**Background**

A young company that makes teaching equipment wants a robotic arm training workstation for vocational colleges. Students learn to program an arm, pick parts from a moving belt and sort them. The first colleges expect cells next term, so nothing may wait for long-lead tooling.

**Goals**

- An arm that approaches parts from any side: 6 kg at the tool flange, 750 mm reach from its base axis. It may stand stretched out under load while a class talks.
- It returns to a taught point within 0.2 mm, and within 1 mm after the arm has been removed and refitted.
- A belt for parts up to 150 mm wide and 5 kg in all, at 0.1 m/s or more, sensing parts from 15 mm high.
- Half a litre of small parts, kept covered.
- At each end, a 450 x 700 mm place for a laptop that bears 500 N on its outer edge.

**Constraints**

- One person rolls it between rooms: 125 kg at most, through a 1,000 mm door, no longer than 1.4 m when packed.
- Worktop no higher than 800 mm, for seated students.
- No fence. Contact limits follow ISO/TS 15066, and the emergency stop is category 1 to IEC 60204-1. The arm must not drop when power fails.
- No cable along the arm's links.
- One 230 V, 10 A socket; dry rooms, IP20.
- Tools fit ISO 9409-1-50-4-M6. The control unit has a 19 inch front, 482.6 mm wide with holes 465 mm apart, and comes out for lessons.
- 40 cells a year, at a making cost of about 15,000 euros each.
- The maker is a general machine builder with machining, fabrication, printing and electronics assembly. Suppliers offer castings, mouldings, forgings, extrusions, joinery and coating.

The designer's answer:

**Where the arm stands, and what it must hold**

I start with the arm's place, because that sets its size. On a frame 1,160 x 870 mm, an arm at one end would have to reach √(1,160² + 435²) = 1,239 mm to the far corners. In the middle it needs √(580² + 435²) = 725 mm, which 750 mm covers. So it stands in the middle, with the belt in front and the practice area behind.

Approach from any side means six axes; a four-axis SCARA is simpler but can't tilt the tool. I make the upper arm 375 mm and the forearm 295 mm between axes. The wrist adds 171 mm, so with the tool hanging the flange reaches 841 mm.

Full stretch with 6 kg is the load case, and it must be held continuously. I estimate 1.1 kg for the gripper and camera and 12.6 kg for the arm. At the shoulder the payload gives 6 x 9.81 x 0.841 = 50 N·m, and hand and links bring it to about 94. At the elbow the payload gives 6 x 9.81 x 0.466 = 27 N·m, and the total is about 46.

Backlash chooses the reducer. One arc minute in a planetary gear moves the flange 0.00029 x 841 = 0.24 mm, already past the limit. Strain wave gears have practically no backlash, and their hollow form lets the cables through. All are 100:1, and I count on 80 per cent efficiency:

- Base and shoulder, 88 mm housings: 1.4 N·m x 100 x 0.8 = 112 N·m from the motor. The gear is rated at 108, with a peak of 157.
- Elbow and wrist 1, 73 mm: 0.6 x 100 x 0.8 = 48 N·m, peak 82.
- Wrist 2 and tool roll, 53 mm: 16 N·m from the motor, with the gear limiting it to 11, peak 28.

The base turns about a vertical axis, so gravity doesn't load it. Wrist 1 can't use the small joint: payload and hand at 171 mm already ask 7.1 x 9.81 x 0.171 = 11.9 N·m. A crossed roller bearing at each output takes the tilting load.

Finished joint modules would save work, but they put another maker's margin on six of the dearest items. For the cost aim I buy gears, frameless motors, bearings and brakes loose, and build them into our own housings. At 80 large housings a year these are turned from 6061 bar. Casting would add tooling and waiting time, and the bores would still need turning.

Each motor has a spring brake. At shoulder and elbow they hold 1.6 x 100 = 160 and 0.8 x 100 = 80 N·m, about 1.7 times the load of gravity. Two 19-bit encoders read rotor and output; one step at the output is 2π x 841 / 2¹⁹ = 0.01 mm at the flange. In the two large joints an aluminium bridge carries the transistors' heat into the end bell: 12 W x 4 K/W = 48 K at rated torque, an estimate to be tested.

**Links with nothing hanging outside**

The links are drawn 6061 tube, 63 x 2 mm. With a section modulus of 5,665 mm³, 94 N·m gives 17 MPa. Turned end pieces are bonded in and pinned, so that the corner axes at both ends stay parallel. Seven corner pieces join links and joints. Each is a turned ball with a leg, milled open so that screws and plugs can be reached. Its PA12 cap is printed in nylon powder with its snap catches, because 280 caps a year in three sizes don't pay for moulds.

The 48 V and CAN bus runs inside, from driver board to driver board, through a tube fixed to each joint's output, of 13 mm bore in the four larger joints and 8 mm in the two small ones. It is three loose PTFE strands without a jacket, gripped at both ends of the length that twists.

The foot is bolted to two 40 x 80 bearers. Four M6 screws alone, with 0.3 mm of play at 51 mm radius, would let the flange wander 0.3 / 51 x 841 = 5 mm after refitting. A dowel and a diamond pin 92 mm apart cut that to about 0.5 mm either way.

**A bench that packs into a doorway**

A welded steel frame is cheap in steel, but it needs a jig, and every fixture position is fixed for good. I use 17 bars of slotted 6063 profile, sawn, drilled and tapped. Button heads slide in the slots and are tightened through key holes. The deck lies at 718 mm on 100 mm braked castors.

Fixed tables at both ends would make the bench 2.17 m long, so they become plywood leaves of 500 x 800 mm that fold down. A plain stay needs a hand underneath; a lockable gas spring holds the leaf at any angle and is released near its edge. With 500 N at the edge and the leaf's own weight, the spring sees (500 x 501 + 65 x 250) / 148 = 1.8 kN, against a lock of 3 kN. This lifts the leaf at its hinges with about 1.1 kN, so three of the four sit side by side at the spring.

Tipping: 500 N acts 556 mm outside the nearest wheel contact, 278 N·m. The cell's 1,079 N at 530 mm resists with 572. The loaded arm stretched over the same leaf takes less than 94 of that, which leaves at least 478.

**Belt, parts and control unit**

The belt is 190 mm wide and slides on a folded stainless bed, which is simpler than a row of rollers. Friction under 5 kg is 5 x 9.81 x 0.3 = 15 N; the 1 N·m gear motor pulls 1 / 0.024 = 42 N. At 60 rpm the 48 mm roller runs at 0.15 m/s. Jack screws tension the belt at the idler. The light barriers slide in their brackets, so the beam can be set at 12.5 mm over the belt, or anywhere from 20 to 76.5 mm.

The parts bin is a tube of 99 mm bore with a loose lid. It holds 0.52 litre above its funnel. It has no drive; the arm or a student takes parts out.

The control unit is a folded steel tray behind a 19 inch front, sliding on two runners. Every lead plugs into its rear wall, except the earth wire, which is held there by a nut. Its supplies give 600 W at 48 V and 150 W at 24 V. On a stop the safety relay has the motors brake first. After 0.5 s it cuts the power and the separate line that feeds the brakes, which then close.

**Putting it together**

Each gear is meshed in the open. The motor is lowered over it with its brake lifted and its shaft turned by hand, so that the wave generator goes in last. The arm is joined and wired on the bench through the open corners, and the foot goes on once the shoulder's bus is plugged in. Frame, runners, conveyor, deck and fixtures, front panel, control unit, rear panel and leaves follow, then the arm on its pins, and last the hand. In service a cap snaps off to reach four of the six driver boards; the base's lies inside the foot, and wrist 2's behind its collar. For a new belt the feeder and the dead plate come off, the conveyor is lifted out and its rear rail is removed.

**Check against the brief**

- 6 kg at the flange: at full stretch with the tool hanging, the elbow needs about 46 of its motor's 48 N·m, too close to call on estimated masses and efficiency. Tilting the tool outward as well asks about 49 N·m of the elbow, more than its motor holds continuously. At a standstill the controller must therefore close the elbow's brake in both cases; it holds 80, so standing still is then met. Moving there draws on the elbow's peak of 82, and how long its motor bears that has to be worked out. With the tool level, wrist 2 holds 6 kg only about 50 mm beyond the flange without the gripper, and about 3 kg in the fingers.
- Reach: met, 841 mm. Approach from any side: met close to the arm by the six axes; missed farther out, where the hand can't get behind a part. Pointing back, last joint and fingers take up about 300 of the 375 + 295 = 670 mm of the links, so this ends about 370 mm from the base axis. Will the buyer keep parts that must be gripped from behind within that circle? Otherwise the arm must grow, and its joints too, as the elbow has no torque to spare.
- Holding under load: torque met, at the elbow by its brake; heat to be tested.
- 0.2 mm return: to be tested. 1 mm after refitting: to be tested, since the pins' play alone allows up to about 1 mm between two fittings. The return adds up to 0.2 mm, so the foot is always turned clockwise against its pins before its screws are tightened.
- Belt: met. 187 mm is clear between the sensor brackets; 42 N of pull, 0.15 m/s, beam down to 12.5 mm.
- Half a litre, covered: met.
- End places: size met. The spring and tipping sums hold for 500 N; the leaf's twist with the load at its far corner is to be tested.
- Mass: about 110 kg by estimate, to be weighed.
- Door: met, 883 mm wide when rolled lengthways. Packed length: met, about 1.27 m with the castors trailing. Worktop: met, 718 mm.
- Contact limits: missed, as collisions are sensed only from motor current. A two-channel safety controller must also watch each joint's speed and torque, measured twice and independently on its driver board, and trip the stop relay. Its circuit, the second measurement and the limits from ISO/TS 15066 have to be worked out, and the limits may slow the arm further. Contact is then to be tested.
- Stop: the circuit is laid out for category 1; to be tested. At peak current a stop from 2 m/s would put an estimated 220 N·m on the shoulder, but its eight hub screws hold only about 8 x 10 kN x 0.15 x 15 mm = 180 N·m by friction. Every joint must therefore brake below what its hub screws hold, the shoulder with 150 N·m at most; the model still has them brake at peak current. Gravity takes 94 of that, so the controller must hold the flange to √((150 - 94) / (220 - 94)) = 0.67 of those 2 m/s, or 1.3 m/s, to stop within the same angle. Slip must still be tested first.
- No drop on power failure: met by the brakes' holding torque; closing to be tested.
- Cables: met along the links. Two short leads stay outside at the hand, so that tools can be changed.
- Supply: met, as the supplies give 750 W and the socket 230 x 10 = 2,300 W. IP20: to be tested.
- Tool flange: met, with four M6 on a 50 mm circle, a 31.5 mm recess and a 6 mm pin hole. 19 inch front: width and holes met, but it is 98 mm high on the holes of two rack units, so in a rack it covers (98 - 88.9) / 2 = 4.6 mm of the units above and below. Coming out for lessons: met, once its four front screws and, behind the rear panel, its leads are undone.
- 40 a year: served by bar, profile, sheet and printing, with no moulds or casting patterns. Cells next term: not shown; delivery times of gears and motors have to be asked, and the safety controller's development planned.
- Cost: not costed; parts and hours have to be added up against the 15,000 euros before release. Loose drive parts, stock profile and the undriven bin serve it.

**A safety controller still to come, with students in reach**

The safety controller, the limits on braking torque and speed, and a longer arm are not in the model that follows. The controller, these limits and the test for slip hold up its release: without them the arm could strike a student too hard, or run on past its stop into one.

design.py (build123d, millimetres) builds the pieces and their assembly, and ends with product, the parts list, where each made piece names the folder of its shop programs. Its other words: bodies: what moves as one, the first standing still; joins: how the copies of a body hold; joints: a tree, each at 0 in the pose drawn; loops: pins that close a linkage; couples: gears, screws, belts and cables; cables: drawn only; order: each copy with the way it comes from, and how far; show: about six seconds of the product at work; carries: the load of its use; yearly: how many are made in a year; spec: the ratings, loads, sizes and flows of such a product; drives: what moves each axis; tools: tool points with their payload. Part 1 of 5:

FILE: design.py
import math
from dataclasses import dataclass

from build123d import *


UP = (Align.CENTER, Align.CENTER, Align.MIN)
DOWN = (Align.CENTER, Align.CENTER, Align.MAX)
X, Y, Z = Vector(1, 0, 0), Vector(0, 1, 0), Vector(0, 0, 1)

# ---------------------------------------------------------------- shop standards
PITCH = {2: 0.4, 2.5: 0.45, 3: 0.5, 4: 0.7, 5: 0.8, 6: 1, 8: 1.25, 12: 1.75}
TAP_DRILL = {2: 1.6, 2.5: 2.05, 3: 2.5, 4: 3.3, 5: 4.2, 6: 5, 8: 6.8, 12: 10.2}
CLEAR = {2: 2.2, 2.5: 2.9, 3: 3.4, 4: 4.5, 5: 5.5, 6: 6.6, 8: 9, 12: 13}
HEAD = {2: 3.8, 2.5: 4.5, 3: 5.5, 4: 7, 5: 8.5, 6: 10, 8: 13}  # ISO 4762
COUNTERBORE = {2: 4.3, 2.5: 5, 3: 6, 4: 7.5, 5: 9.5, 6: 11, 8: 14}
KEY = {2: 1.5, 2.5: 2, 3: 2.5, 4: 3, 5: 4, 6: 5, 8: 6}
EDGE, PLATE_EDGE = 0.3, 0.5  # turned edges are broken this much, and those of large plates this much
SLIP = 0.04  # a pilot is this much under its bore
JOURNAL, SEAT = 0.004, 0.012  # a bearing's journal is so much over, k5, and a tight seat so much under, M7
BOND = 0.05  # play of a bonded seat
TIGHT, SNUG = 0.02, 0.02  # a hub that is pressed on, and drawn off with a puller, is so much under its seat; a keyed one has so much play
TUBE_BOND = 0.15  # glue gap a side in a tube whose bore stays as it is drawn
CLINCH = {4: (5.4, 7.9, 2), 6: (8.7, 11, 4)}  # self-clinching nuts: hole, body, height
PILOT_H, PILOT_RECESS = 1.5, 1.8  # every module centres on a spigot

# ---------------------------------------------------------------- arm
SHOULDER_HEIGHT, UPPER_ARM, FOREARM = 231, 375, 295
TURN, LEAN, DIP = 30, 17, 7
PAYLOAD_KG = 6
RATIO = 100


@dataclass(frozen=True)
class Coupling:
    """A spigot, a ring of screws and a dowel at 180 degrees"""
    pilot: float
    radius: float
    thread: float
    angles: tuple
    dowel: float
    grip: float  # of the corner under the screw heads
    front_screw: int  # length into an output flange or a link's end
    rear_screw: int  # length through an end bell into a housing


EIGHT, FOUR = tuple(22.5 + 45 * k for k in range(8)), (45, 135, 225, 315)
COUPLING_88 = Coupling(70, 40.5, 4, EIGHT, 3, 5, 12, 16)
COUPLING_73 = Coupling(57, 32.5, 3, EIGHT, 3, 4, 10, 14)
COUPLING_53 = Coupling(40, 23, 2.5, FOUR, 2.5, 3, 8, 12)
COUPLING_LINK = Coupling(44, 25.5, 4, (60, 120, 240, 300), 3, 3, 10, 10)
DOWEL_OUT = 3  # a dowel stands this far into the corner
DOWEL_IN = 5


@dataclass(frozen=True)
class Servo:
    """A hollow joint unit. Its output face lies on z = 0 and the rest follows along +z."""
    d: int
    length: float
    coupling: Coupling
    flange: float  # thickness of the output flange
    seal_room: float  # from the flange to the output bearing
    seal: tuple  # bore, outside, width
    roller: tuple  # crossed roller bearing: bore, outside, width, rollers' circle, roller
    gear: int  # strain wave size: pitch circle in tenths of an inch
    gear_od: float
    spline_w: float
    cup: float  # from the flexspline's boss to the back of the circular spline
    boss: tuple  # of the flexspline: diameter, thickness
    nut: float  # thickness of the nut ring
    case_screws: tuple  # circle radius, thread, length, count
    hub_screws: tuple  # they clamp the flexspline, and their friction carries the torque; M6 are tightened to 12 N m, M5 to 7 and M3 to 1.8
    bulkhead: float
    motor: tuple  # outside, length over the windings, end winding, air gap diameter, rotor bore
    motor_nm: tuple  # continuous, peak
    front: tuple  # rotor bearings, sealed: number, bore, outside, width; this one floats on the wave washer
    rear: tuple  # and this one is clamped, and takes the gear's thrust both ways
    steady: tuple  # this one centres the cable tube's free end, which slides in it as the joint warms
    wave: tuple  # wave washer: outside, inside, sheet, working height
    clip: tuple  # DIN 471 circlip in front of the wave generator: thickness, groove, height of the lugs
    tube_seal: float  # outside of the seal between motor shaft and cable tube
    dish: float  # inside of the end bell
    bell_thread: float
    lead: tuple  # phase lead: radius of its way, diameter of the bundle, one PTFE wire
    brake: tuple  # outside, length, N m, W
    brake_screws: tuple  # circle radius, thread, length, how deep their heads are sunk
    tube: tuple  # cable tube: outside, bore
    rated: float
    peak: float
    speed: float

    wrist = property(lambda s: s.gear < 20)
    skirt_z = property(lambda s: s.flange + 0.5)
    roller_z = property(lambda s: s.flange + s.seal_room)
    case_head_z = property(lambda s: s.roller_z - RETAINER_GRIP)
    boss_z = property(lambda s: s.roller_z + s.roller[2])
    nut_z = property(lambda s: s.boss_z + s.boss[1])
    bulkhead_z = property(lambda s: s.boss_z + s.cup)
    spline_z = property(lambda s: s.bulkhead_z - s.spline_w)
    nose_z = property(lambda s: s.spline_z - 3)
    cam_end = property(lambda s: s.bulkhead_z - 0.8)
    washer_z = property(lambda s: s.bulkhead_z + LIP)
    front_ball_z = property(lambda s: s.washer_z + s.wave[3])
    motor_z = property(lambda s: s.bulkhead_z + s.bulkhead + 1)
    stack_z = property(lambda s: s.motor_z + s.motor[2])
    stack = property(lambda s: s.motor[1] - 2 * s.motor[2])
    bell_z = property(lambda s: s.motor_z + s.motor[1] + 1)
    bell = property(lambda s: s.rear[3])
    dish_z = property(lambda s: s.bell_z + s.bell)
    housing_end = property(lambda s: s.length - BELL_FLANGE)
    post_z = property(lambda s: s.dish_z + s.brake[1])
    encoder_z = property(lambda s: s.post_z + STANDOFFS[0])
    rotor_scale_z = property(lambda s: s.encoder_z - SCAN)  # the magnetised faces of the two encoder rings
    output_scale_z = property(lambda s: s.encoder_z + BOARD_T + SCAN)
    hub_z = property(lambda s: s.dish_z + BRAKE_HUB)  # the encoder hub stands on the brake's
    hub_end = property(lambda s: s.rotor_scale_z - SCALE_T)
    steady_z = property(lambda s: s.hub_end - SCALE_SPIGOT - BALL_ROOM - s.steady[3])
    shaft_end = property(lambda s: s.steady_z - EDGE)
    tube_end = property(lambda s: s.output_scale_z + SCALE_T - SCALE_STOP - SHIM)
    driver_z = property(lambda s: s.encoder_z + BOARD_T + STANDOFFS[1])
    top_z = property(lambda s: s.driver_z + BOARD_T)
    tube_z = property(lambda s: s.boss_z - TUBE_PILOT)
    collar_z = property(lambda s: s.nut_z + s.nut)
    hub_seat_z = property(lambda s: s.collar_z - s.hub_screws[2])
    gear_screw = property(lambda s: s.case_screws[2] - GEAR_SCREW_SHORT)
    pitch_d = property(lambda s: s.gear * 2.54)
    shaft_bore = property(lambda s: s.tube[0] + 1)
    nose_d = property(lambda s: s.front[1] - 1)
    hub_bore = property(lambda s: s.rear[1] - 1)
    scale_bore = property(lambda s: s.rear[1] - 2)
    board = property(lambda s: WRIST_BOARD if s.wrist else MAIN_BOARD)


@dataclass(frozen=True)
class Driver:
    """A driver board, with the bus that is soldered to it and leads toward the base"""
    name: str
    outside: float
    bore: float
    grommet: float  # its bore, which grips the strands
    strand: float  # of the bus: a PTFE wire, or the three thin ones twisted together
    tail: tuple  # where the bus is soldered on: x, y, pitch and diameter of its two holes
    tail_turn: float
    phases: tuple  # where the motor's wires are soldered on: x, pitch, hole
    brake_at: tuple  # where the brake's lead comes up


# A socket for the bus of the next joint lies flat on the board: its middle, and where its plug points, how long it is from there, how high
MAIN_BOARD = Driver("Main driver board", 56, 12, 4.2, 2.1, (1.5, -23, 6, 2.15), 0, (23.3, 9, 1.75), (0, 21.5))
WRIST_BOARD = Driver("Wrist driver board", 39, 8, 2.6, 1.3, (-11, 6, 4.6, 1.15), 90, (17.3, 3, 0.85), (15.2, 4.3))
MAIN_SOCKET, FUSED_SOCKET, WRIST_SOCKET = ((-12.7, -14.1), 138, 15.5, 2.6), ((-11.8, 16.8), 215, 7.5, 1.5), ((-1.5, -10.7), 180, 7.5, 1.5)
MAIN_SOCKET_PINS = (-5.7, 5, 1.9)  # along the plug, pitch, hole
RETAINER_GRIP, LIP, BELL_FLANGE, TUBE_PILOT, RIM = 2, 1, 3, 3, 1.5
ROLLER_NIP, BALL_NIP = 0.1, 0.04  # the seat of a clamped ring is so much shorter than the ring, which is made 0 to 0.08 under its width
GEAR_SCREW_SHORT = 10  # two screws so much shorter than the case's hold the gear together until the motor is on it
BOSS_PLAY, BOSS_RELIEF = 0.1, 1  # a collar in the gear case centres the flexspline meanwhile; it stands so far off the output bearing
TUBE_COLLAR, TUBE_LEAD = (1, 1.5), (0.35, 1)  # height and length of the cable tube's shoulder, and of the 20 degree lead-ins at its ends
BELL_SCREW, BELL_ANGLES = 8, (90, 270)  # they hold the end bell until the joint is bolted in
FLAT, TUBE_SEAL_W = 0.4, 3  # depth of the motor shaft's driving flats; width of the seal in its nose
BRAKE_ANGLES, BRAKE_HUB, BRAKE_PLATE, BRAKE_DISC, BRAKE_AIR = (30, 150, 270), 4.5, 1.9, 2, 0.1
BOARD_T, BOARD_SCREW, STANDOFFS, STANDOFF_STUD, STANDOFF_FLATS = 1.6, (2, 4), (4, 5), 4, 3
POST_R, POST_ANGLES = 16.8, (60, 180, 300)  # the three posts of the boards
SCALE_D, SCALE_T, SCALE_HUB, SCALE_STOP = 29, 1.5, 3.8, 0.5  # nonius rings of 32 and 31 pole pairs on steel carriers
SCALE_SPIGOT, BALL_ROOM = 1.2, 0.1  # the rotor's ring centres in the seat of the tube's bearing
SHIM = 0.5  # on the tube's end, picked from 0.1 to 1.5 for each joint, so that the output ring's air gap is 0.4 within 0.05
SCAN_R, SCAN = 11.24, 1.3  # their sensors' radius; from the board to the ring, a chip of 0.9 and air of 0.4
LINER, BUSH_FLANGE, BUSH_SPIGOT, GROMMET_RIM = 0.4, (0.3, 1), 3, (1.5, 1.2)  # sleeves, bushes and grommets keep the leads off the metal
BUS_CLAMP = (2.6, 8)  # bore and length of the slit rubber plug that grips the bus in a wrist joint's output
SEAL_GRIP, WAVE_SQUEEZE = 0.2, 0.3  # a seal is so much over its bore, and a wave washer so much higher than its gap
ENCODER_BOARD, HEADER_AT = (39, 17, 10), (17.3, 270)  # outside, bore, slot; radius and angle of the pins that plug into the driver board
# In joints 1 and 2 a bridge of aluminium stands on the end bell and takes the transistors' heat through a soft pad: 12 W at the rated torque, about 4 K/W
BRIDGE_R, BRIDGE_SIDES, BRIDGE_WINDOW, BRIDGE_ROOF = (28.4, 33.3), (14.5, 31), 22, 4  # its legs' radii; its two straight sides; the way of the phase leads between its legs
BRIDGE_SCREW, BRIDGE_ANGLES = (2.5, 40), (-45, 45)
HEAT_PAD, HEAT_PAD_X, HEAT_PAD_GAP = (9, 26, 2), 20, 1.7  # over the six transistors; the roof's height over the board

BALL_6805, BALL_6804, BALL_6703 = ("6805", 25, 37, 7), ("6804", 20, 32, 7), ("6703", 17, 23, 4)
BALL_6702, BALL_6700 = ("6702", 15, 21, 4), ("6700", 10, 15, 3)
S88 = Servo(88, 115, COUPLING_88, flange=7, seal_room=7.5, seal=(50, 58, 4), roller=(40, 65, 10, 52, 3.8),
            gear=25, gear_od=85, spline_w=10, cup=32, boss=(44, 6), nut=9, case_screws=(37.5, 4, 50, 8), hub_screws=(15, 6, 35, 8),
            bulkhead=10.5, motor=(75, 32, 5, 46, 26), motor_nm=(1.4, 2.6), front=BALL_6805, rear=BALL_6804, steady=BALL_6702, wave=(36.6, 31, 0.45, 1.6), clip=(1.2, 22.9, 4.4),
            tube_seal=21, dish=67, bell_thread=2.5, lead=(30, 4.5, 1.8), brake=(55, 16, 1.6, 9), brake_screws=(23.7, 2.5, 20, 0), tube=(15, 13), rated=108, peak=157, speed=240)
S73 = Servo(73, 106, COUPLING_73, flange=6, seal_room=6.5, seal=(40, 47, 4), roller=(30, 55, 10, 42, 3.8),
            gear=20, gear_od=70, spline_w=7.5, cup=29, boss=(34, 4.5), nut=5, case_screws=(31, 3, 50, 8), hub_screws=(11.4, 5, 30, 8),
            bulkhead=8.5, motor=(60, 27, 4.5, 38, 26), motor_nm=(0.6, 1.5), front=BALL_6805, rear=BALL_6804, steady=BALL_6702, wave=(36.6, 31, 0.45, 1.6), clip=(1.2, 22.9, 4.4),
            tube_seal=21, dish=55, bell_thread=2.5, lead=(25.5, 3, 1.3), brake=(48, 16, 0.8, 8), brake_screws=(21, 2.5, 20, 0), tube=(15, 13), rated=48, peak=82, speed=180)
S53 = Servo(53, 88, COUPLING_53, flange=5, seal_room=5.5, seal=(25, 32, 4), roller=(20, 36, 8, 27.7, 3),
            gear=14, gear_od=50, spline_w=6, cup=23.5, boss=(24, 4), nut=4, case_screws=(22, 2.5, 40, 6), hub_screws=(7.6, 3, 25, 8),
            bulkhead=5.5, motor=(41, 21.5, 4, 25.5, 18), motor_nm=(0.2, 0.5), front=BALL_6703, rear=BALL_6702, steady=BALL_6700, wave=(22.7, 19.3, 0.25, 1.2), clip=(1, 15.2, 3.7),
            tube_seal=14, dish=38, bell_thread=2, lead=(16.4, 2.5, 1.1), brake=(37, 11, 0.25, 4), brake_screws=(POST_R, 2, 12, 2), tube=(10, 8), rated=11, peak=28, speed=330)


@dataclass(frozen=True)
class Corner:
    """A ball about the origin with one round leg along +x. The servo comes from -z and the cap from +z."""
    servo: Servo
    r: float
    seat: float  # the servo's end face lies this far under the centre
    leg: float
    bevel: float
    ring: Coupling  # on the leg's end
    window: tuple  # cable way through the leg: diameter, height of its centre

    mouth = property(lambda c: c.servo.d / 2 + 0.5)
    room = property(lambda c: c.r - CORNER_WALL)
    floor = property(lambda c: c.servo.coupling.grip - c.seat)


C88 = Corner(S88, 45.5, 10, 52, 0.5, COUPLING_88, (34, 13))
C73 = Corner(S73, 37, 7, 41, 2, COUPLING_LINK, (23, 9))
C53 = Corner(S53, 27.5, 7, 30, 0.5, COUPLING_53, (21, 7.5))
CORNER_WALL, CAP_WALL = 2.5, 2
CHEEK_LAND, CHEEK_END = 0.8, 0.75  # the fish mouth's cheeks end in a land, which runs out so many radii under the centre
CAP_LAND, CAP_RUN_OUT = 0.8, 0.2  # the cap's slanted rim is cut back to a land, on an oval so much wider than the cap
GROOVE_H, GROOVE_DEPTH = 2, 0.7  # the caps' catches snap in here
CATCH_W, CATCH_T, CATCH_BARB, CATCH_ROOT, CATCH_ANGLES = 7, 1.2, 0.55, 0.4, (100, 180, 260)

FOOT_D, FOOT_FLANGE, FOOT_BEVEL = 118, 30, 6
FOOT_H = SHOULDER_HEIGHT - C88.leg - S88.length
FOOT_BOLT, FOOT_GRIP, FOOT_SCREW = 36, 14, 50  # half the square of the four M6, the metal under their heads, M4 into joint 1
FOOT_DOWEL, FOOT_DOWEL_X, FOOT_DOWEL_OFF = (6, 20), 46, 15  # a dowel and a diamond pin stand half in the foot and half in the rear bearer, so far off its slot
SOCKET_Z, SOCKET_THREAD, PLUG_D, PLUG_L = 16, 20, 26, 68
LINK_D, LINK_WALL = 63, 2
CONE_H, CONE_RING, CONE_TOP, CONE_SPIGOT = 28, 12, 68, 25
PLUG_FLANGE, PLUG_SPIGOT, PLUG_BORE = 1.5, 18, 38
LINK_PIN, LINK_PIN_IN = (3, 6), 14  # clocks each end piece to its tube, on the side toward the wall, so far from the tube's end
COLLAR_D, COLLAR_H, COLLAR_BEVEL = 70, 12, 3
COLLAR_GROOVES, COLLAR_GROOVE = (2.5, 6), (1, 0.6)  # from its face; width, depth
UPPER_TUBE = UPPER_ARM - C88.leg - CONE_H - PLUG_FLANGE - C73.leg
FORE_TUBE = FOREARM - 2 * (C73.leg + PLUG_FLANGE)
TOOL_D, TOOL_H, TOOL_BORE = 63, 30, 38
TOOL_BOARD, TOOL_BOARD_Z, TOOL_POST_R, TOOL_SCREW = (36, 6), 17.6, 15, 5  # outside, bore; its seat and screws
TOOL_SEAT_R, TOOL_RELIEF = 13, 2  # inside its seat the flange clears its solder
TOOL_TAIL, TOOL_OUT, BUTTON_PAD_R = (-9, 5.5), (11, 6), 14  # where the bus, the tool socket and the buttons are soldered to it
TOOL_SOCKET, TOOL_SOCKET_NUT = (10, 0.75, 13), (13, 2.5)  # thread, pitch, length; it is turned until its key points to the tool, and locked by a nut: flats, height
TOOL_SOCKET_ANGLE, TOOL_SOCKET_Z, TOOL_SPOT = 225, 10, (16, 30)  # in the flange's side, where no tool plate covers it; its spot face and that one's radius
M8_THREAD, M8_INSERT, M8_KEY = (8, 1, 4.5), (5.4, 8), (1.2, 0.7)  # keyed 4-pole M8 face to IEC 61076-2-104: thread, pitch, depth; insert and its depth; key
M8_PLAY = (0.05, 0.5)  # of a socket round the plug's insert, and beyond it
M8_PLUG, M8_OUTLET, TOOL_LEAD = (11, 13), (7, 9, 18), 4  # angled plug: diameter, height; its outlet's diameter, height and length; its cable
ISO_CIRCLE, ISO_RECESS, ISO_DEPTH, ISO_THREAD, ISO_CLOCK = 50, 31.5, 6, 6, 22.5  # ISO 9409-1-50-4-M6, clocked between the joint's screws
TOOL_GRIP, BUTTON_D, BUTTON_Z, BUTTON_ANGLES = 7, 5, 11, (5, 40)  # the two hand-guiding buttons

# ---------------------------------------------------------------- gripper and camera, from the tool flange down
COUPLER_T, COUPLER_SPIGOT, TONGUE, TONGUE_HOLES = 4, 5, (42, 20, 32), (17, 29)
DIAMOND_PIN, DIAMOND_SHANK = (6, 10), 4  # it clocks the coupler and leaves the centring to the spigot; its shoulder keeps it captive in the flange's blind hole
DIAMOND = (2.4, 4.8)  # half the diagonals of the diamond that such a pin's head is ground to
GRIPPER_SOCKETS, CAMERA_OUTLET = (8, 55), 210  # the gripper's sockets for flange and camera: to each side, height; the way that the camera's plug points
GRIPPER, GRIPPER_TOP = (54, 36, 86), 8  # body: wide, thick, end
GRIPPER_BOSS, GRIPPER_BAND = (27, 22, 1), (9, 1)  # the ring round its screws: outside, bore, height; the band next to the head: width, height
HEAD_W, HEAD_T, HEAD_END, HEAD_GAP = 68, 30, 122, 18
INNER_PIVOT, OUTER_PIVOT, FINGER_LINK, FINGER_ANGLE = (11, 112), (27, 98), 50, 38
LINK_W, PIN_D, CARRIER_T = 9, 4, 8
PAD_IN, PAD_T, PAD_W, FINGER_L = 7.5, 13, 20, 32  # from the inner link's end: pad face, pad sizes, tip
FINGER_SHUT, FINGER_OPEN = -3.7, 70
CAMERA, CAMERA_TOP, LENS = (42, 36, 58), 17, (26, 8)
CAMERA_COVERS, CAMERA_SEAM, LENS_RING = (2, 52), 0.6, (30, 3)  # the seams of its two end covers, from its top; their width and depth; the ring that locks the lens
CAMERA_PLATE, CAMERA_HOLES, PLATE_HOLES = (30, 6, 76), (36, 66), (10, 13)  # width, thickness, end; to the camera; to the gripper

# ---------------------------------------------------------------- cart
CART_L, CART_W, CASTOR_H, FRAME_H = 1160, 870, 128, 590
DECK = CASTOR_H + FRAME_H
BAR = 40  # slotted profile, slot 8
SLOT, SLOT_LIP, SLOT_DEEP, SLOT_ROOM, SLOT_FLOOR, BAR_RADIUS, BAR_VOID = 8.2, 4.5, 12.2, 20, 11.6, 3, 5.6
END_X, SIDE_Y = CART_L / 2 - BAR / 2, CART_W / 2 - BAR / 2
INNER_X, INNER_Y = CART_L / 2 - BAR, CART_W / 2 - BAR
POST_H = FRAME_H - 3 * BAR
UPPER_SLOT, LOWER_SLOT = DECK - BAR / 2, DECK - 1.5 * BAR
CROSS_X = 490
KEY_HOLE, JOINT_SCREW = 7, 20  # butt joints: a button head in the slot, turned through a key hole
CASTOR_D, CASTOR_W, CASTOR_TRAIL, CASTOR_STEM, CASTOR_TURN = 100, 32, 30, 60, -90
PANEL_T, PANEL_SCREWS_X = 4, (-500, 0, 500)
PORT_D, PORT_T, PORT_HOLE, PORTS = 102, 4, 80, ((297, 630), (419, 630))
BOARD, BAND = 25, 1.5  # thickness of deck and leaves; their black edge bands
DECK_FRONT = 130
LEAF_L, LEAF_W, LEAF_GAP, LEAF_DOWN, LEAF_FOLDED = 500, 800, 6, 52, 91.1
LEAF_Y = (LEAF_W - CART_W) / 2  # flush with the front
HINGE_L, HINGE_W, HINGE_T, KNUCKLE, HINGE_HOLES = 80, 42, 4, 10, (-25, 25)
HINGE_REACH, HINGE_SCREWS = 80, ((30, -28), (30, 0), (30, 28), (62, -20), (62, 20))  # the flap under the leaf is long, so that it doesn't prise its screws out
HINGE_X, HINGE_Z = CART_L / 2 + KNUCKLE / 2, DECK - BOARD - KNUCKLE / 2
HINGE_ROW = HINGE_Z - LOWER_SLOT
ANGLE = (60, 40, 4)  # the aluminium angle that carries struts, conveyor and deck
STRUT_Y, STRUT_ARM, STRUT_PIVOT, STRUT_BRACKET_W, STRUT_HOLES = 240, 150, 26, 30, (20, 48)
STRUT_TUBE, STRUT_ROD, STRUT_EYE, STRUT_PIN = (28, 266), (10, 255), (18, 11.6), (8, 20)
STRUT_FORK, STRUT_WASHER = 11.8, (6.4, 12, 1.6)  # each eye lies between two brackets, so far apart; the nut presses the washer on the pin's shoulder only
HINGE_PITCH = 85  # three hinges side by side share the lift of the strut, and a fourth holds the far end
HINGE_Y = (-STRUT_Y - HINGE_PITCH, STRUT_Y - HINGE_PITCH, STRUT_Y, STRUT_Y + HINGE_PITCH)
STRUT_LENGTHS = (325, 505)  # between the eyes, shut and open
STRUT_OUTLET, BOWDEN_D = (37, 20), 5  # where the release cable leaves the rod's head: from the eye, to the side
RELEASE, RELEASE_Y, RELEASE_BACK, RELEASE_SCREWS = (80, 44, 16), 140, 40, (-13, 13)  # under the leaf, so far behind its free edge
RELEASE_PADDLE, RELEASE_CHEEK, RELEASE_SUNK = (50, 34, 2), 4, 4  # the paddle is pulled upward, and lies so deep between two cheeks
LEDGER_L, LEDGER_Y, LEDGER_HOLES, LEDGER_ROW = 200, 250, (-70, 70), 24
PLATE, PLATE_AT, PLATE_INSET, BALL_SEAT = (350, 240, 12), (7, 270), 15, 20
BALL_D, BALL_AT, CAN, CAN_AT, BOTTLE_AT, NUTS_AT = 92, (84, 300), (66, 150), (-12, 250), (-128, 236), ((-120, 340), (6, 335))
LAPTOP, LAPTOP_AT, LAPTOP_LEAN = (185, 270, 8), (-712, -75), 11
LAPTOP_WELLS, LAPTOP_WELL_DEPTH = ((-65, 95, 250), (-148, 58, 100)), 0.8  # keyboard and touch pad: middle, depth, width
STOP_BOX, STOP_BASE, STOP_FIX, STOP_TRAVEL, STOP_BOSS = (68, 62), 50, (40, 54), 5, (32, 24, 3)
STOP_AT = (-END_X + STOP_FIX[0] / 2, -FOOT_BOLT + STOP_FIX[1] / 2)
LIGHT_AT, LIGHT_POLE, LIGHT_D, LIGHT_BASE, LIGHT_TIER, LIGHT_RING, LIGHT_THREAD = (INNER_X, 365, DECK + 16), (18, 195), 50, 55, 55, 12, 16
LIGHT_BRACKET, LIGHT_SHEET, LIGHT_BEND = (60, 62, 50), 5, 7.5  # width, shelf, leg; thickness; inside radius
LIGHT_SCREWS, LIGHT_NOTCH = (-18, 18), 12  # into the end rail; in the deck, for the cable

# ---------------------------------------------------------------- control box
FASCIA, FASCIA_AT, FASCIA_HOLES = (482.6, 98, 2), (-293, 587), (465, 76.2)  # 19 inch rack front
FASCIA_SEAM, FRONT_BUTTONS = 0.5, ((-200, -17), (-200, -32))  # depth of the 90 degree grooves between front and rack ears; the start and the reset button
FAN, FAN_T, FAN_X, FAN_FIX, GRILLE_D, GRILLE_HOLE, GRILLE_PITCH = 80, 25, 151, 71.5, 76, 5, 7.5
SHEET = 2
TRAY_W, TRAY_H, LID_T = 433, 90, 1.5
TRAY_L = CART_W / 2 + PANEL_T - FOOT_BOLT - BAR / 2 - SHEET
LID_FLANGE, LID_SCREWS = 22, (60, 320)
RUNNER_X, RUNNER_LEDGE, RUNNER_BEAM, RUNNER_ARM, RUNNER_HOLE = TRAY_W / 2 + 7, 20, 40, 30, 19  # the box slides on two runners
RUNNER_L, RUNNER_HANG = INNER_Y - FOOT_BOLT - BAR / 2, UPPER_SLOT - FASCIA_AT[1] + TRAY_H / 2
INLET, INLET_X, REAR_Z = (47.5, 27.5), -170, 45
ARM_SOCKET_X, NETWORK, NETWORK_X = -102, (15, 17), 59  # every lead is plugged into the rear wall, so that the box comes out
M12_SOCKETS = {"stop": -74, "light": -47, "belt": -20, "left barrier": 7, "right barrier": 34}  # IEC 61076-2-101
M12_THREAD, M12_FLANGE, M12_PLUG = (16, 15), (20, 4), (15, 45)  # diameters and lengths
EARTH_AT, BOND_AT, LID_BOND_AT, OUTER_BOND_AT = (-195, 345), (-60, 335), (-30, 335), (-132, 16)  # studs for the mains' earth, and from the tray to lid and frame
LOCK_WASHER, LUG = (14.2, 1.2), (8, 0.8, 16)  # on each earth stud: outside, thickness, length
VENTS = (14, 5, 50, 10, 140)  # count, width, height, pitch, middle
# units on the tray's floor: middle from the front wall, sizes, their screws (thread, length, spacing across and along)
UNITS = {"Arm supply": ((146, 170), (124, 225, 41), (4, 6, 50, 150)), "Auxiliary supply": ((-160, 125), (97, 159, 30), (3, 4, 77, 117)),
         "Computer": ((-35, 100), (120, 100, 36), (4, 6, 75, 75)), "Safety relay": ((-90, 255), (45, 90, 60), (4, 6, 0, 66)),
         "Braking chopper": ((40, 230), (60, 100, 35), (4, 6, 0, 76)), "Fuse block": ((-25, 250), (36, 70, 40), (4, 6, 0, 46)),
         "Belt driver": ((-165, 260), (60, 55, 22), (3, 4, 0, 44))}

# ---------------------------------------------------------------- conveyor and feeder
BELT_Y, BELT_W, BELT_T, ROLLER_X, ROLLER_D, ROLLER_L, AXLE_D = -230, 190, 1.5, 455, 48, 196, 12
RAIL, RAIL_GAP, RAIL_ROOM, AXLE_HEIGHT = (1020, 20, 40), 200, 14.6, 14
ROLLER_BALL, IDLER_BORE, CROWN = ("6801", 12, 21, 5), 18, 0.3  # the crown keeps the belt in the middle
TAKE_UP, JACK_SCREW, RAIL_FOOT_X = 16, 60, 500  # a spanner reaches the jack screws' heads from above
BED_L, BED_FLANGE, BED_SCREWS_X, BED_SCREW_Z = 840, 28, (-330, 0, 330), 22
MOTOR_SHAFT, MOTOR_BOX, MOTOR_END, MOTOR_CAN, MOTOR_FIX, MOTOR_BUSH = (8, 15), (40, 33, 58), 18, (31.5, 52), (30, 48), 13  # worm gear motor 58 x 40
MOTOR_GAP, MOTOR_POSTS, MOTOR_PLATE = 15, (-28, 28), (72, 4)
STUB_OUT, DRIVE_COLLAR, SET_SCREW = 14, (22, 10), (4, 8)
DEAD_PLATE, DEAD_PLATE_DROP, DEAD_PLATE_HOLES = (68, 196, 69), 3, (-60, 60)  # from the belt's end to the end rail, which stands over it as a lip: length, width, flange
SENSOR_X, SENSOR_POST, SENSOR_WINDOW, SENSOR, SENSOR_SHEET, SENSOR_FOOT = (-398, 420), (32, 118), (14, 17, 113), (20, 26, 44), 4, RAIL[1] + 3
SENSOR_HOLES, SENSOR_EYE, REFLECTOR_T = (16, 34), (4, 5), 6  # from the sensor's lower end; the eye's height and diameter
SENSOR_LOW, SENSOR_HIGH = 8, 72  # it slides in the window: its beam runs from 12.5 over the belt, for nuts, to 76.5, for cans
SENSOR_CLAMP = (17, 2, 3.5)  # stepped washers that guide and clamp it: diameter, thickness, spigot
FEEDER_POST, FEEDER_POST_X = 255, 431
HOPPER_AT, HOPPER_D, HOPPER_H, HOPPER_WALL, HOPPER_LID = (508, 28), 105, 82, 3, 4
FUNNEL_H, FUNNEL_TOP, FUNNEL_FOOT = 66, 94, 72
FEEDER_T, FEEDER_DISC, TRAY_AT, TRAY_D, TRAY_HOLES = 3, 112, (532, -190), 100, (4, 16, 32)
FEEDER_STRIP, FEEDER_SCREWS_Y = (474, 572), (-50, -120)
SAUCER, TRAY_RIM = (104, 9), (4, 5)  # diameter and height; width and height
COLUMN, COLUMN_AT, COLUMN_BORE = (38, 25, FUNNEL_H + HOPPER_H), (495, -38), 16


# ================================================================ features shared by the pieces
@dataclass(frozen=True)
class Holes:
    """Like holes, entered at the points and drilled along way; d is the thread's or the reamer's size."""
    points: tuple
    way: Vector
    d: float
    depth: float
    kind: str = "drill"  # drill, flat, tap or ream
    through: bool = True
    sink: float = 0  # diameter of a 90 degree countersink
    pitch: float = 0

    lead = property(lambda h: h.pitch or PITCH[h.d])
    core = property(lambda h: h.d if h.kind in ("drill", "flat") else round(h.d - 0.15, 1) if h.kind == "ream" else h.d - h.pitch if h.pitch else TAP_DRILL[h.d])
    run_out = property(lambda h: 0 if h.through or h.kind in ("drill", "flat") else 0.8 if h.kind == "ream" else round(1.5 * h.lead + 0.2, 1))


def circle(radius, angles, z):
    return tuple(Vector(radius * math.cos(math.radians(a)), radius * math.sin(math.radians(a)), z) for a in angles)


def spaced(count):
    return tuple(360 * k / count for k in range(count))


def tapped(points, way, thread, reach):
    """Blind threads for screws that go in by reach."""
    return Holes(points, way, thread, round(reach + 1.5 * PITCH[thread] + 0.2, 1), "tap", False)


def countersunk(points, way, thread, depth):
    return Holes(points, way, CLEAR[thread], depth, sink=2.24 * thread)


def drill(*sets):
    """Cuts the holes in the part that is being built."""
    for h in sets:
        with Locations(*[Plane(p, z_dir=-h.way) for p in h.points]):
            Cylinder(h.d / 2, h.depth, align=DOWN, mode=Mode.SUBTRACT)
            if h.run_out:
                Cylinder(h.core / 2, h.depth + h.run_out, align=DOWN, mode=Mode.SUBTRACT)
            if h.sink:
                Cone(h.d / 2, h.sink / 2, (h.sink - h.d) / 2, align=DOWN, mode=Mode.SUBTRACT)


def section(points, edge=EDGE):
    """The half section of a round piece from (radius, z) points, anticlockwise. Square outer edges are broken; a third number is a chamfer, or a radius if negative."""
    corners = []
    for before, here, after in zip(points[-1:] + points[:-1], points, points[1:] + points[:1]):
        p = Vector(*here[:2])
        a, b = Vector(*before[:2]) - p, Vector(*after[:2]) - p
        square = abs(a.dot(b)) < 1e-6 and b.cross(a).Z > 0 and p.X > 0 and min(a.length, b.length) > 2.2 * edge
        size = here[2] if len(here) > 2 else edge * square
        corners += [(p + a.normalized() * size, 0), (p + b.normalized() * size, 0)] if size > 0 else [(p, -size)]
    with BuildSketch(Plane.XZ) as half:
        Polygon(*[(p.X, p.Y) for p, _ in corners], align=None)
        for p, radius in corners:
            if radius:
                fillet(half.vertices().sort_by_distance(p)[0], radius)
    return half.sketch


def ring_outline(bore, outside, z0, z1):
    return [(bore / 2, z0), (outside / 2, z0), (outside / 2, z1), (bore / 2, z1)]


def coupling_male(c, reach=None, thickness=None):
    """Threads and dowel seat in a face on z = 0 whose metal lies toward +z."""
    screws, dowel = circle(c.radius, c.angles, 0), circle(c.radius, [180], 0)
    if thickness:
        return [Holes(screws, Z, c.thread, thickness, "tap"), Holes(dowel, Z, c.dowel - 0.02, thickness, "ream")]
    return [tapped(screws, Z, c.thread, reach), Holes(dowel, Z, c.dowel - 0.02, DOWEL_IN + 0.5, "ream", False)]


# ================================================================ joint units: made pieces
def abutments(ball):
    """The radii of the shoulders that touch a bearing's inner and its outer ring."""
    step = (ball[2] - ball[1]) / 8
    return ball[1] / 2 + step, ball[2] / 2 - step


def housing_outline(s):
    r, gear, stator, ball, lip = s.d / 2, s.gear_od / 2, s.motor[0] / 2 + BOND / 2, s.front[2] / 2, s.wave[1] / 2
    return [(gear, s.skirt_z), (r, s.skirt_z), (r, s.housing_end), (stator, s.housing_end), (stator, s.stack_z), (stator - RIM, s.stack_z),
            (stator - RIM, s.motor_z - 1), (ball, s.motor_z - 1), (ball, s.washer_z), (lip, s.washer_z), (lip, s.bulkhead_z), (gear, s.bulkhead_z)]


def housing_holes(s):
    c, (radius, thread, length, count) = s.coupling, s.case_screws
    return [tapped(circle(radius, spaced(count), s.bulkhead_z), Z, thread, s.case_head_z + length - s.bulkhead_z),
            tapped(circle(c.radius, c.angles, s.housing_end), -Z, c.thread, c.rear_screw - c.grip - BELL_FLANGE),
            tapped(circle(c.radius, BELL_ANGLES, s.housing_end), -Z, s.bell_thread, BELL_SCREW - BELL_FLANGE),
            Holes(circle(c.radius, [180], s.housing_end), -Z, c.dowel - 0.02, DOWEL_IN, "ream", False)]


def make_housing(s):
    with BuildPart() as housing:
        revolve(section(housing_outline(s)), Axis.Z)
        drill(*housing_holes(s))
    return housing.part


def end_bell_outline(s):
    """The rear bearing goes in from the dish up to a lip, and the brake's plate clamps it there."""
    spigot, pilot, ball, lip = (s.motor[0] + BOND - SLIP) / 2, (s.coupling.pilot - SLIP) / 2, s.rear[2] / 2, abutments(s.rear)[1]
    return [(lip, s.bell_z - LIP), (ball + 2, s.bell_z - LIP), (ball + 2, s.bell_z), (spigot, s.bell_z, 0.5), (spigot, s.housing_end), (s.d / 2, s.housing_end), (s.d / 2, s.length),
            (pilot, s.length), (pilot, s.length + PILOT_H), (s.dish / 2, s.length + PILOT_H), (s.dish / 2, s.dish_z), (ball, s.dish_z), (ball, s.bell_z + BALL_NIP), (lip, s.bell_z + BALL_NIP, 0)]


def bridge_screws(z):
    return circle(sum(BRIDGE_R) / 2, BRIDGE_ANGLES, z)


def end_bell_holes(s):
    c, (radius, thread, *_) = s.coupling, s.brake_screws
    bridge = [Holes(bridge_screws(s.dish_z), -Z, BRIDGE_SCREW[0], s.bell, "tap")] if s is S88 else []
    return [Holes(circle(c.radius, c.angles, s.length), -Z, CLEAR[c.thread], BELL_FLANGE), Holes(circle(c.radius, [180], s.length), -Z, c.dowel + SLIP, BELL_FLANGE, "ream"),
            countersunk(circle(c.radius, BELL_ANGLES, s.length), -Z, s.bell_thread, BELL_FLANGE),
            Holes(circle(s.lead[0], [0], s.dish_z), -Z, s.lead[1] + 2 * LINER, s.bell), Holes(circle(radius, BRAKE_ANGLES, s.dish_z), -Z, thread, s.bell, "tap"), *bridge]


def make_end_bell(s):
    with BuildPart() as bell:
        revolve(section(end_bell_outline(s)), Axis.Z)
        drill(*end_bell_holes(s))
    return bell.part


def shaft_seats(s):
    """The ground radii: for the wave generator, both bearings, the brake's hub and the encoder hub."""
    return (s.nose_d - SNUG) / 2, (s.front[1] + JOURNAL) / 2, (s.rear[1] + JOURNAL) / 2, (s.hub_bore + TIGHT) / 2, (s.scale_bore + TIGHT) / 2


def motor_shaft_outline(s):
    (nose, front, rear, hub, scale), bore, rotor, seal = shaft_seats(s), s.shaft_bore / 2, (s.motor[4] - BOND) / 2, s.tube_seal / 2
    front_stop, rear_stop, front_z, rear_end = abutments(s.front)[0], abutments(s.rear)[0], s.front_ball_z + s.front[3], s.dish_z - EDGE
    return [(seal, s.nose_z), (nose, s.nose_z), (nose, s.cam_end), (front, s.cam_end), (front, front_z), (front_stop, front_z), (front_stop, s.stack_z - 2),
            (rotor + 1.5, s.stack_z - 2), (rotor + 1.5, s.stack_z), (rotor, s.stack_z), (rotor, s.stack_z + s.stack), (rear_stop, s.stack_z + s.stack), (rear_stop, s.bell_z),
            (rear, s.bell_z), (rear, rear_end), (hub, rear_end), (hub, s.hub_z - EDGE), (scale, s.hub_z - EDGE), (scale, s.shaft_end), (bore, s.shaft_end),
            (bore, s.nose_z + TUBE_SEAL_W), (seal, s.nose_z + TUBE_SEAL_W)]


def shaft_flats(s):
    """They drive the wave generator and the brake's hub: height over the axis, start and end."""
    return [(s.nose_d / 2 - FLAT, s.nose_z, s.cam_end), (s.hub_bore / 2 - FLAT, s.dish_z - EDGE, s.hub_z)]


def clip_groove(s):
    """Radius, start and end."""
    return s.clip[1] / 2, s.spline_z - s.clip[0] - 0.1, s.spline_z


def cut_groove(radius, start, end):
    """Round the outside of the part that is being built."""
    with BuildSketch(Plane.XY.offset(start)) as groove:
        Circle(2 * radius)
        Circle(radius, mode=Mode.SUBTRACT)
    extrude(groove.sketch, amount=end - start, mode=Mode.SUBTRACT)


def make_motor_shaft(s):
    with BuildPart() as shaft:
        revolve(section(motor_shaft_outline(s)), Axis.Z)
        cut_groove(*clip_groove(s))
        for height, start, end in shaft_flats(s):
            with Locations((height, 0, start)):
                Box(2, s.nose_d, end - start, align=(Align.MIN, Align.CENTER, Align.MIN), mode=Mode.SUBTRACT)
    return shaft.part


def encoder_hub_outline(s):
    """It passes through the brake, and holds the cable tube's bearing and the rotor's ring in one seat."""
    bore, seat, outside = s.scale_bore / 2, (s.steady[2] - SEAT) / 2, abutments(s.rear)[0] + 0.2
    long, floor = s.hub_end - s.hub_z, s.steady_z - s.hub_z
    return [(bore, 0), (outside, 0), (outside, long, 0.1), (seat, long), (seat, floor), (bore, floor, 0)]


def make_encoder_hub(s):
    with BuildPart() as hub:
        revolve(section(encoder_hub_outline(s)), Axis.Z)
    return hub.part


BRIDGE_UNDER = S88.top_z + HEAT_PAD_GAP
BRIDGE_TOP = BRIDGE_UNDER + BRIDGE_ROOF


def bridge_roof():
    with BuildSketch() as roof:
        Circle(BRIDGE_R[1])
        with Locations((BRIDGE_SIDES[0], 0)):
            Rectangle(BRIDGE_SIDES[1] - BRIDGE_SIDES[0], 2 * BRIDGE_R[1], align=(Align.MIN, Align.CENTER), mode=Mode.INTERSECT)
    return roof.sketch


def bridge_legs():
    with BuildSketch() as legs:
        add(bridge_roof())
        Circle(BRIDGE_R[0], mode=Mode.SUBTRACT)
        Rectangle(3 * BRIDGE_R[1], BRIDGE_WINDOW, mode=Mode.SUBTRACT)
    return legs.sketch


def heat_bridge_holes():
    return [Holes(bridge_screws(BRIDGE_TOP), -Z, CLEAR[BRIDGE_SCREW[0]], BRIDGE_TOP - S88.dish_z)]


def make_heat_bridge():
    with BuildPart() as bridge:
        with BuildSketch(Plane.XY.offset(BRIDGE_UNDER)):
            add(bridge_roof())
        extrude(amount=BRIDGE_ROOF)
        with BuildSketch(Plane.XY.offset(BRIDGE_UNDER)):
            add(bridge_legs())
        extrude(amount=S88.dish_z - BRIDGE_UNDER)
        drill(*heat_bridge_holes())
    return bridge.part


def gear_case_outline(s):
    """The output bearing stands proud of it, so that the retainer presses the split ring shut."""
    outside, seat, lip, cup = (s.gear_od - SLIP) / 2, s.roller[1] / 2, s.roller[3] / 2 + 2, round(s.pitch_d / 2 + 1.2)
    face, back, guide, clear = s.roller_z + ROLLER_NIP, s.nut_z - 1.5, s.boss[0] / 2 + BOSS_PLAY, s.boss_z + BOSS_RELIEF
    return [(seat, face), (outside, face), (outside, s.spline_z, 0.5), (cup, s.spline_z), (cup, back), (guide, back), (guide, clear), (lip, clear), (lip, s.boss_z), (seat, s.boss_z)]


def case_circle(s, z):
    """The screws that clamp the gear to the housing."""
    radius, _, _, count = s.case_screws
    return circle(radius, spaced(count), z)


def gear_circle(s, z):
    """The two between them that end in the circular spline's jacking threads."""
    radius, _, _, count = s.case_screws
    return circle(radius, [angle + 180 / count for angle in spaced(2)], z)


def case_holes(s, z, depth):
    return [Holes(case_circle(s, z) + gear_circle(s, z), Z, CLEAR[s.case_screws[1]], depth)]


def gear_case_holes(s):
    return case_holes(s, s.roller_z + ROLLER_NIP, s.spline_z - s.roller_z - ROLLER_NIP)


def make_gear_case(s):
    with BuildPart() as case:
        revolve(section(gear_case_outline(s)), Axis.Z)
        drill(*gear_case_holes(s))
    return case.part


def retainer_outline(s):
    seal, outside = s.seal[1] / 2, (s.gear_od - SLIP) / 2
    relief = max(s.roller[3] / 2 + 1, seal - 0.5)  # clears the bearing's inner ring
    return [(seal, s.skirt_z), (outside, s.skirt_z), (outside, s.roller_z), (relief, s.roller_z), (relief, s.roller_z - EDGE),
            (seal - 1.5, s.roller_z - EDGE), (seal - 1.5, s.skirt_z + s.seal[2]), (seal, s.skirt_z + s.seal[2])]


def retainer_holes(s):
    heads = case_circle(s, s.skirt_z) + gear_circle(s, s.skirt_z)
    return [Holes(heads, Z, COUNTERBORE[s.case_screws[1]], s.case_head_z - s.skirt_z, "flat", False), *case_holes(s, s.case_head_z, RETAINER_GRIP)]


def make_retainer(s):
    with BuildPart() as retainer:
        revolve(section(retainer_outline(s)), Axis.Z)
        drill(*retainer_holes(s))
    return retainer.part


def output_flange_outline(s):
    pilot, neck, hub, tube = (s.coupling.pilot - SLIP) / 2, s.seal[0] / 2, s.roller[0] / 2, (s.tube[0] + SLIP) / 2
    heads, end = s.hub_screws[0] + HEAD[s.hub_screws[1]] / 2 + 0.3, s.boss_z - ROLLER_NIP  # the flexspline's boss lands on the bearing's inner ring first
    return [(heads, -PILOT_H), (pilot, -PILOT_H), (pilot, 0), (s.d / 2, 0), (s.d / 2, s.flange), (neck, s.flange), (neck, s.roller_z, 0.5), (hub, s.roller_z),
            (hub, end), (tube, end), (tube, s.tube_z - 0.3), (s.tube[1] / 2, s.tube_z - 0.3), (s.tube[1] / 2, s.hub_seat_z), (heads, s.hub_seat_z)]


def hub_circle(s, z):
    return circle(s.hub_screws[0], spaced(s.hub_screws[3]), z)


def output_flange_holes(s):
    return [*coupling_male(s.coupling, thickness=s.flange), Holes(hub_circle(s, s.hub_seat_z), Z, CLEAR[s.hub_screws[1]], s.boss_z - s.hub_seat_z)]


def make_output_flange(s):
    with BuildPart() as flange:
        revolve(section(output_flange_outline(s)), Axis.Z)
        drill(*output_flange_holes(s))
    return flange.part


def nut_ring_outline(s):
    return ring_outline(s.tube[0] - TIGHT, s.boss[0] - 2, s.nut_z, s.collar_z)


def nut_ring_holes(s):
    return [Holes(hub_circle(s, s.nut_z), Z, s.hub_screws[1], s.nut, "tap")]


def make_nut_ring(s):
    with BuildPart() as ring:
        revolve(section(nut_ring_outline(s)), Axis.Z)
        drill(*nut_ring_holes(s))
    return ring.part


def cable_tube_outline(s):
    """The nut ring is pressed up to its shoulder, with retaining compound. The rear lead-in opens the seal's lip and finds the bearing."""
    r, bore, (high, long), (taper, lead) = s.tube[0] / 2, s.tube[1] / 2, TUBE_COLLAR, TUBE_LEAD
    return [(bore, s.tube_z, 0.2), (r - taper, s.tube_z), (r, s.tube_z + lead), (r, s.collar_z), (r + high, s.collar_z), (r + high, s.collar_z + long), (r, s.collar_z + long),
            (r, s.tube_end - lead), (r - taper, s.tube_end), (bore, s.tube_end, 0.2)]


def make_cable_tube(s):
    with BuildPart() as tube:
        revolve(section(cable_tube_outline(s)), Axis.Z)
    return tube.part


def make_board(outside, bore, post_r=POST_R):
    with BuildPart() as board:
        Cylinder(outside / 2, BOARD_T, align=UP)
        Hole(bore / 2)
        drill(Holes(circle(post_r, POST_ANGLES, 0), Z, CLEAR[BOARD_SCREW[0]], BOARD_T))
    return board.part


def phase_pads(board):
    return tuple(Vector(board.phases[0], row * board.phases[1], 0) for row in (-1, 0, 1))


def make_main_driver_board():
    (x, y, pitch, hole), (middle, turn, *_), (along, apart, pin) = MAIN_BOARD.tail, MAIN_SOCKET, MAIN_SOCKET_PINS
    with BuildPart() as board:
        add(make_board(MAIN_BOARD.outside, MAIN_BOARD.bore))
        drill(Holes(phase_pads(MAIN_BOARD), Z, MAIN_BOARD.phases[2], BOARD_T),
              Holes(tuple(Vector(x + side * pitch / 2, y, 0) for side in (-1, 1)), Z, hole, BOARD_T),
              Holes(tuple(Vector(middle) + Vector(along, side * apart / 2).rotate(Axis.Z, turn) for side in (-1, 1)), Z, pin, BOARD_T))
    return board.part


def make_encoder_board():
    outside, bore, slot = ENCODER_BOARD
    with BuildPart() as board:
        add(make_board(outside, bore))
        Box(outside, slot, BOARD_T, align=(Align.MIN, Align.CENTER, Align.MIN), mode=Mode.SUBTRACT)
    return board.part


# ================================================================ joint units: bought pieces
def make_ring(bore, outside, z0, z1):
    with BuildPart() as ring:
        revolve(section(ring_outline(bore, outside, z0, z1)), Axis.Z)
    return ring.part


def make_stator_stack(s):
    return make_ring(s.motor[3], s.motor[0], s.stack_z, s.stack_z + s.stack)


def make_end_winding(s):
    with BuildPart() as winding:
        inner, outer, high = s.motor[3] / 2 + 0.5, s.motor[0] / 2 - 2.5, s.motor[2]
        revolve(section([(inner, 0, 0), (outer, 0, 0), (outer, high, -1.8), (inner, high, -1.8)]), Axis.Z)
    return winding.part


def make_rotor(s):
    return make_ring(s.motor[4], s.motor[3] - 1, s.stack_z, s.stack_z + s.stack)


def make_circular_spline(s):
    with BuildPart() as spline:  # its fine teeth are drawn smooth
        revolve(section(ring_outline(s.pitch_d + 0.1, s.gear_od, s.spline_z, s.bulkhead_z)), Axis.Z)
        thread = s.case_screws[1]
        drill(Holes(case_circle(s, s.spline_z), Z, CLEAR[thread], s.spline_w), Holes(gear_circle(s, s.spline_z), Z, thread, s.spline_w))
    return spline.part

def make_flexspline(s):
    r, wall, boss, bore = s.pitch_d / 2 - 0.15, 0.6, s.boss[0] / 2, (s.tube[0] + SLIP) / 2
    with BuildPart() as cup:
        revolve(section([(bore, s.boss_z), (boss, s.boss_z), (boss, s.nut_z - wall), (r, s.nut_z - wall, -2), (r, s.bulkhead_z - 0.5), (r - wall, s.bulkhead_z - 0.5),
                         (r - wall, s.nut_z, -1.4), (bore, s.nut_z)]), Axis.Z)
        drill(Holes(hub_circle(s, s.boss_z), Z, CLEAR[s.hub_screws[1]], s.boss[1]))
    return cup.part


def bore_flat(height, start, end):
    with BuildPart() as flat:
        with Locations((height + SNUG, 0, start)):
            Box(FLAT, 0.7 * height, end - start, align=(Align.MIN, Align.CENTER, Align.MIN))
    return flat.part


def make_wave_generator(s):
    r, bore, balls = s.pitch_d / 2 - 0.9, s.nose_d / 2, 0.41 * s.pitch_d
    with BuildPart() as cam:  # the groove is the gap between the races of its thin bearing
        revolve(section([(bore, s.spline_z, 0), (r, s.spline_z), (r, s.cam_end), (balls + 1, s.cam_end), (balls + 1, s.cam_end - 2),
                         (balls - 1, s.cam_end - 2), (balls - 1, s.cam_end), (bore, s.cam_end, 0)]), Axis.Z)
        add(bore_flat(shaft_flats(s)[0][0], s.spline_z, s.cam_end))
    return cam.part


def make_circlip(s):
    thickness, groove, lug = s.clip
    with BuildPart() as clip:
        with BuildSketch():
            with Locations((0.15 * lug, 0)):
                Circle(groove / 2 + 0.5 * lug)
            with Locations((-groove / 2 - lug, 0)):
                RectangleRounded(2 * lug, 2.7 * lug, 1, align=(Align.MIN, Align.CENTER))
            Circle(groove / 2, mode=Mode.SUBTRACT)
            Rectangle(groove, 0.9 * lug, align=(Align.MAX, Align.CENTER), mode=Mode.SUBTRACT)
            with Locations(*[(-(groove + lug) / 2, side * 0.9 * lug) for side in (-1, 1)]):
                Circle(0.22 * lug, mode=Mode.SUBTRACT)
        extrude(amount=-thickness)
    return clip.part


def make_roller_outer(s):
    _, outside, width, pitch, roller = s.roller
    p, h, mid = pitch / 2 + 0.1, 0.7 * roller, s.roller_z + width / 2
    with BuildPart() as ring:
        revolve(section([(p, s.roller_z), (outside / 2, s.roller_z), (outside / 2, s.boss_z), (p, s.boss_z), (p, mid + h), (p + h, mid), (p, mid - h)]), Axis.Z)
    return ring.part


def make_roller_inner(s):
    bore, _, width, pitch, roller = s.roller
    p, h, mid = pitch / 2, 0.7 * roller, s.roller_z + width / 2
    with BuildPart() as ring:  # the row of crossed rollers is drawn as a ridge on this ring
        revolve(section([(bore / 2, s.roller_z), (p, s.roller_z), (p, mid - h), (p + h, mid, 0), (p, mid + h), (p, s.boss_z), (bore / 2, s.boss_z)]), Axis.Z)
    return ring.part


def race(ball):
    return ball[1] + 0.32 * (ball[2] - ball[1])


def ball_row(ball, play=0):
    """The row of balls is drawn as a ridge on the inner ring."""
    r, middle, high = race(ball) / 2 + play, ball[3] / 2, 0.8
    return [(r, 0), (r, middle - high), (r + high, middle, 0), (r, middle + high), (r, ball[3])]


def make_ball_inner(ball):
    with BuildPart() as ring:
        revolve(section([(ball[1] / 2, 0), *ball_row(ball), (ball[1] / 2, ball[3])]), Axis.Z)
    return ring.part


def make_ball_outer(ball):
    with BuildPart() as ring:
        revolve(section([(ball[2] / 2, 0), (ball[2] / 2, ball[3]), *ball_row(ball, 0.05)[::-1]]), Axis.Z)
    return ring.part


def make_wave_washer(s):
    outside, inside, sheet, high = s.wave
    wave = (high + WAVE_SQUEEZE - sheet) / 2
    rims = [Edge.make_spline([p + Z * (wave + wave * math.cos(math.radians(3 * a))) for p, a in zip(circle(d / 2, spaced(36), 0), spaced(36))], periodic=True) for d in (inside, outside)]
    with BuildPart() as washer:
        extrude(Face.make_surface_from_curves(*rims), amount=sheet, dir=Z)
    return washer.part


def make_lip_seal(shaft, seat, width):
    """Its back lies on z = 0, and its lip points along +z, toward the grease."""
    bore, outside, part = shaft / 2, (seat + SEAL_GRIP) / 2, (seat - shaft) / 7
    with BuildPart() as seal:
        revolve(section([(bore + 0.6 * part, 0), (outside, 0), (outside, width), (outside - part, width), (outside - part, 1.2), (bore + 1.4 * part, 1.2),
                         (bore + 0.8 * part, width - 0.6), (bore - 0.15, width - 1)]), Axis.Z)
    return seal.part


def brake_hub_outline(s, play=0):
    """A square with round corners, on which the disc slides."""
    r = abutments(s.rear)[0] + 0.2 + play
    with BuildSketch() as outline:
        Circle(r)
        Rectangle(2 * r - 1.2, 2 * r - 1.2, rotation=45, mode=Mode.INTERSECT)
    return outline.sketch


def make_brake_hub(s):
    with BuildPart() as hub:
        revolve(section(ring_outline(s.hub_bore, s.rear[2], s.dish_z, s.hub_z)), Axis.Z)
        extrude(brake_hub_outline(s), amount=s.post_z, mode=Mode.INTERSECT)
        add(bore_flat(shaft_flats(s)[1][0], s.dish_z, s.hub_z))
    return hub.part


def make_brake_body(s):
    (radius, thread, _, sunk), r, plate, bore = s.brake_screws, s.brake[0] / 2, abutments(s.rear)[1], abutments(s.rear)[0] + 0.7
    disc, low, high = radius - 2.2, s.dish_z + BRAKE_PLATE, s.dish_z + BRAKE_PLATE + BRAKE_DISC + 2 * BRAKE_AIR
    with BuildPart() as body:  # friction plate, sleeves, armature and coil, drawn lifted
        revolve(section([(plate, s.dish_z, 0), (r, s.dish_z), (r, s.post_z), (bore, s.post_z), (bore, high), (disc, high), (disc, low), (plate, low)]), Axis.Z)
        drill(Holes(circle(radius, BRAKE_ANGLES, s.post_z), -Z, CLEAR[thread], s.brake[1]), Holes(circle(POST_R, POST_ANGLES, s.post_z), -Z, BOARD_SCREW[0], 6))
        if sunk:  # the small brake fills the end bell, so it has notches for its screws' heads and for the motor's lead
            drill(Holes(circle(radius, BRAKE_ANGLES, s.post_z), -Z, COUNTERBORE[thread], sunk))
            with BuildSketch(Plane.XY.offset(s.dish_z)):
                with Locations((r, 0)):
                    SlotCenterToCenter(2 * (r - s.lead[0]), s.lead[1] + LINER)
            extrude(amount=s.brake[1], mode=Mode.SUBTRACT)
    return body.part


def make_brake_disc(s):
    """It floats on the hub, so that the springs clamp both its faces."""
    with BuildPart() as disc:
        with BuildSketch(Plane.XY.offset(s.dish_z + BRAKE_PLATE + BRAKE_AIR)):
            Circle(s.brake_screws[0] - 2.7)
            add(brake_hub_outline(s, SLIP), mode=Mode.SUBTRACT)
        extrude(amount=BRAKE_DISC)
    return disc.part


def make_lead_sleeve(s):
    return make_ring(s.lead[1], s.lead[1] + 2 * LINER - BOND, 0, s.bell)


def make_tube_bush(s):
    outside, spigot, bore, high = s.tube[1] / 2 + BUSH_FLANGE[0], (s.tube[1] - BOND) / 2, s.tube[1] / 2 - 0.5, BUSH_FLANGE[1]
    with BuildPart() as bush:
        revolve(section([(bore, -BUSH_SPIGOT), (spigot, -BUSH_SPIGOT), (spigot, 0), (outside, 0), (outside, high), (bore, high, -0.6)], 0), Axis.Z)
    return bush.part


def make_bus_clamp(s):
    (bore, long), outside, spigot, high = BUS_CLAMP, s.tube[1] / 2 + 2 * BUSH_FLANGE[0], (s.tube[1] + SEAL_GRIP) / 2, BUSH_FLANGE[1]
    with BuildPart() as clamp:
        revolve(section([(bore / 2, -long, -0.6), (spigot, -long, 0.5), (spigot, 0), (outside, 0), (outside, high), (bore / 2, high, -0.6)], 0), Axis.Z)
    return clamp.part


def make_heat_pad():
    with BuildPart() as pad:
        Box(*HEAT_PAD, align=UP)
    return pad.part


def make_rotor_scale(s):
    """Bonded on the encoder hub's end; its magnetised face lies on z = 0 and looks along +z."""
    bore, spigot, r, low = s.scale_bore / 2, (s.steady[2] - SLIP) / 2, SCALE_D / 2, -SCALE_T - SCALE_SPIGOT
    with BuildPart() as ring:
        revolve(section([(bore, low), (spigot, low), (spigot, -SCALE_T), (r, -SCALE_T), (r, 0), (bore, 0)]), Axis.Z)
    return ring.part


def make_shim(s):
    return make_ring(s.tube[1], s.tube[0] - 0.1, 0, SHIM)


def make_output_scale(s):
    """Pressed over the cable tube's end until its lip meets the shim; its magnetised face lies on z = 0 and looks along -z."""
    bore, seat, hub, r, low, stop = s.tube[1] / 2, (s.tube[0] - TIGHT) / 2, s.tube[0] / 2 + 0.6, SCALE_D / 2, -SCALE_HUB, SCALE_T - SCALE_STOP
    with BuildPart() as ring:
        revolve(section([(seat, low, EDGE), (hub, low), (hub, 0), (r, 0), (r, SCALE_T), (bore, SCALE_T, EDGE), (bore, stop), (seat, stop)]), Axis.Z)
    return ring.part


def make_standoff(high):
    with BuildPart() as standoff:
        with BuildSketch():
            RegularPolygon(STANDOFF_FLATS / 2, 6, major_radius=False, rotation=30)
        extrude(amount=high)
        Cylinder(BOARD_SCREW[0] / 2, STANDOFF_STUD, align=DOWN)
        drill(Holes((Vector(0, 0, high),), -Z, BOARD_SCREW[0], high - 0.8))
    return standoff.part


def make_grommet(board):
    """It grips the bus, so that no twist or pull reaches the solder and the plugs."""
    bore, hole, (wide, high) = board.grommet / 2, board.bore / 2, GROMMET_RIM
    with BuildPart() as grommet:
        revolve(section([(bore, -high), (hole + wide, -high, -0.5), (hole + wide, 0, 0), (hole, 0), (hole, BOARD_T), (hole + wide, BOARD_T, 0), (hole + wide, BOARD_T + high, -0.5), (bore, BOARD_T + high)]), Axis.Z)
    return grommet.part


# ================================================================ corners, links and ends of the arm
def leg_circle(c, angles, x):
    """Points of the leg's coupling, whose dowel stands at the top."""
    return tuple(Vector(x, -p.Y, -p.X) for p in circle(c.ring.radius, angles, 0))
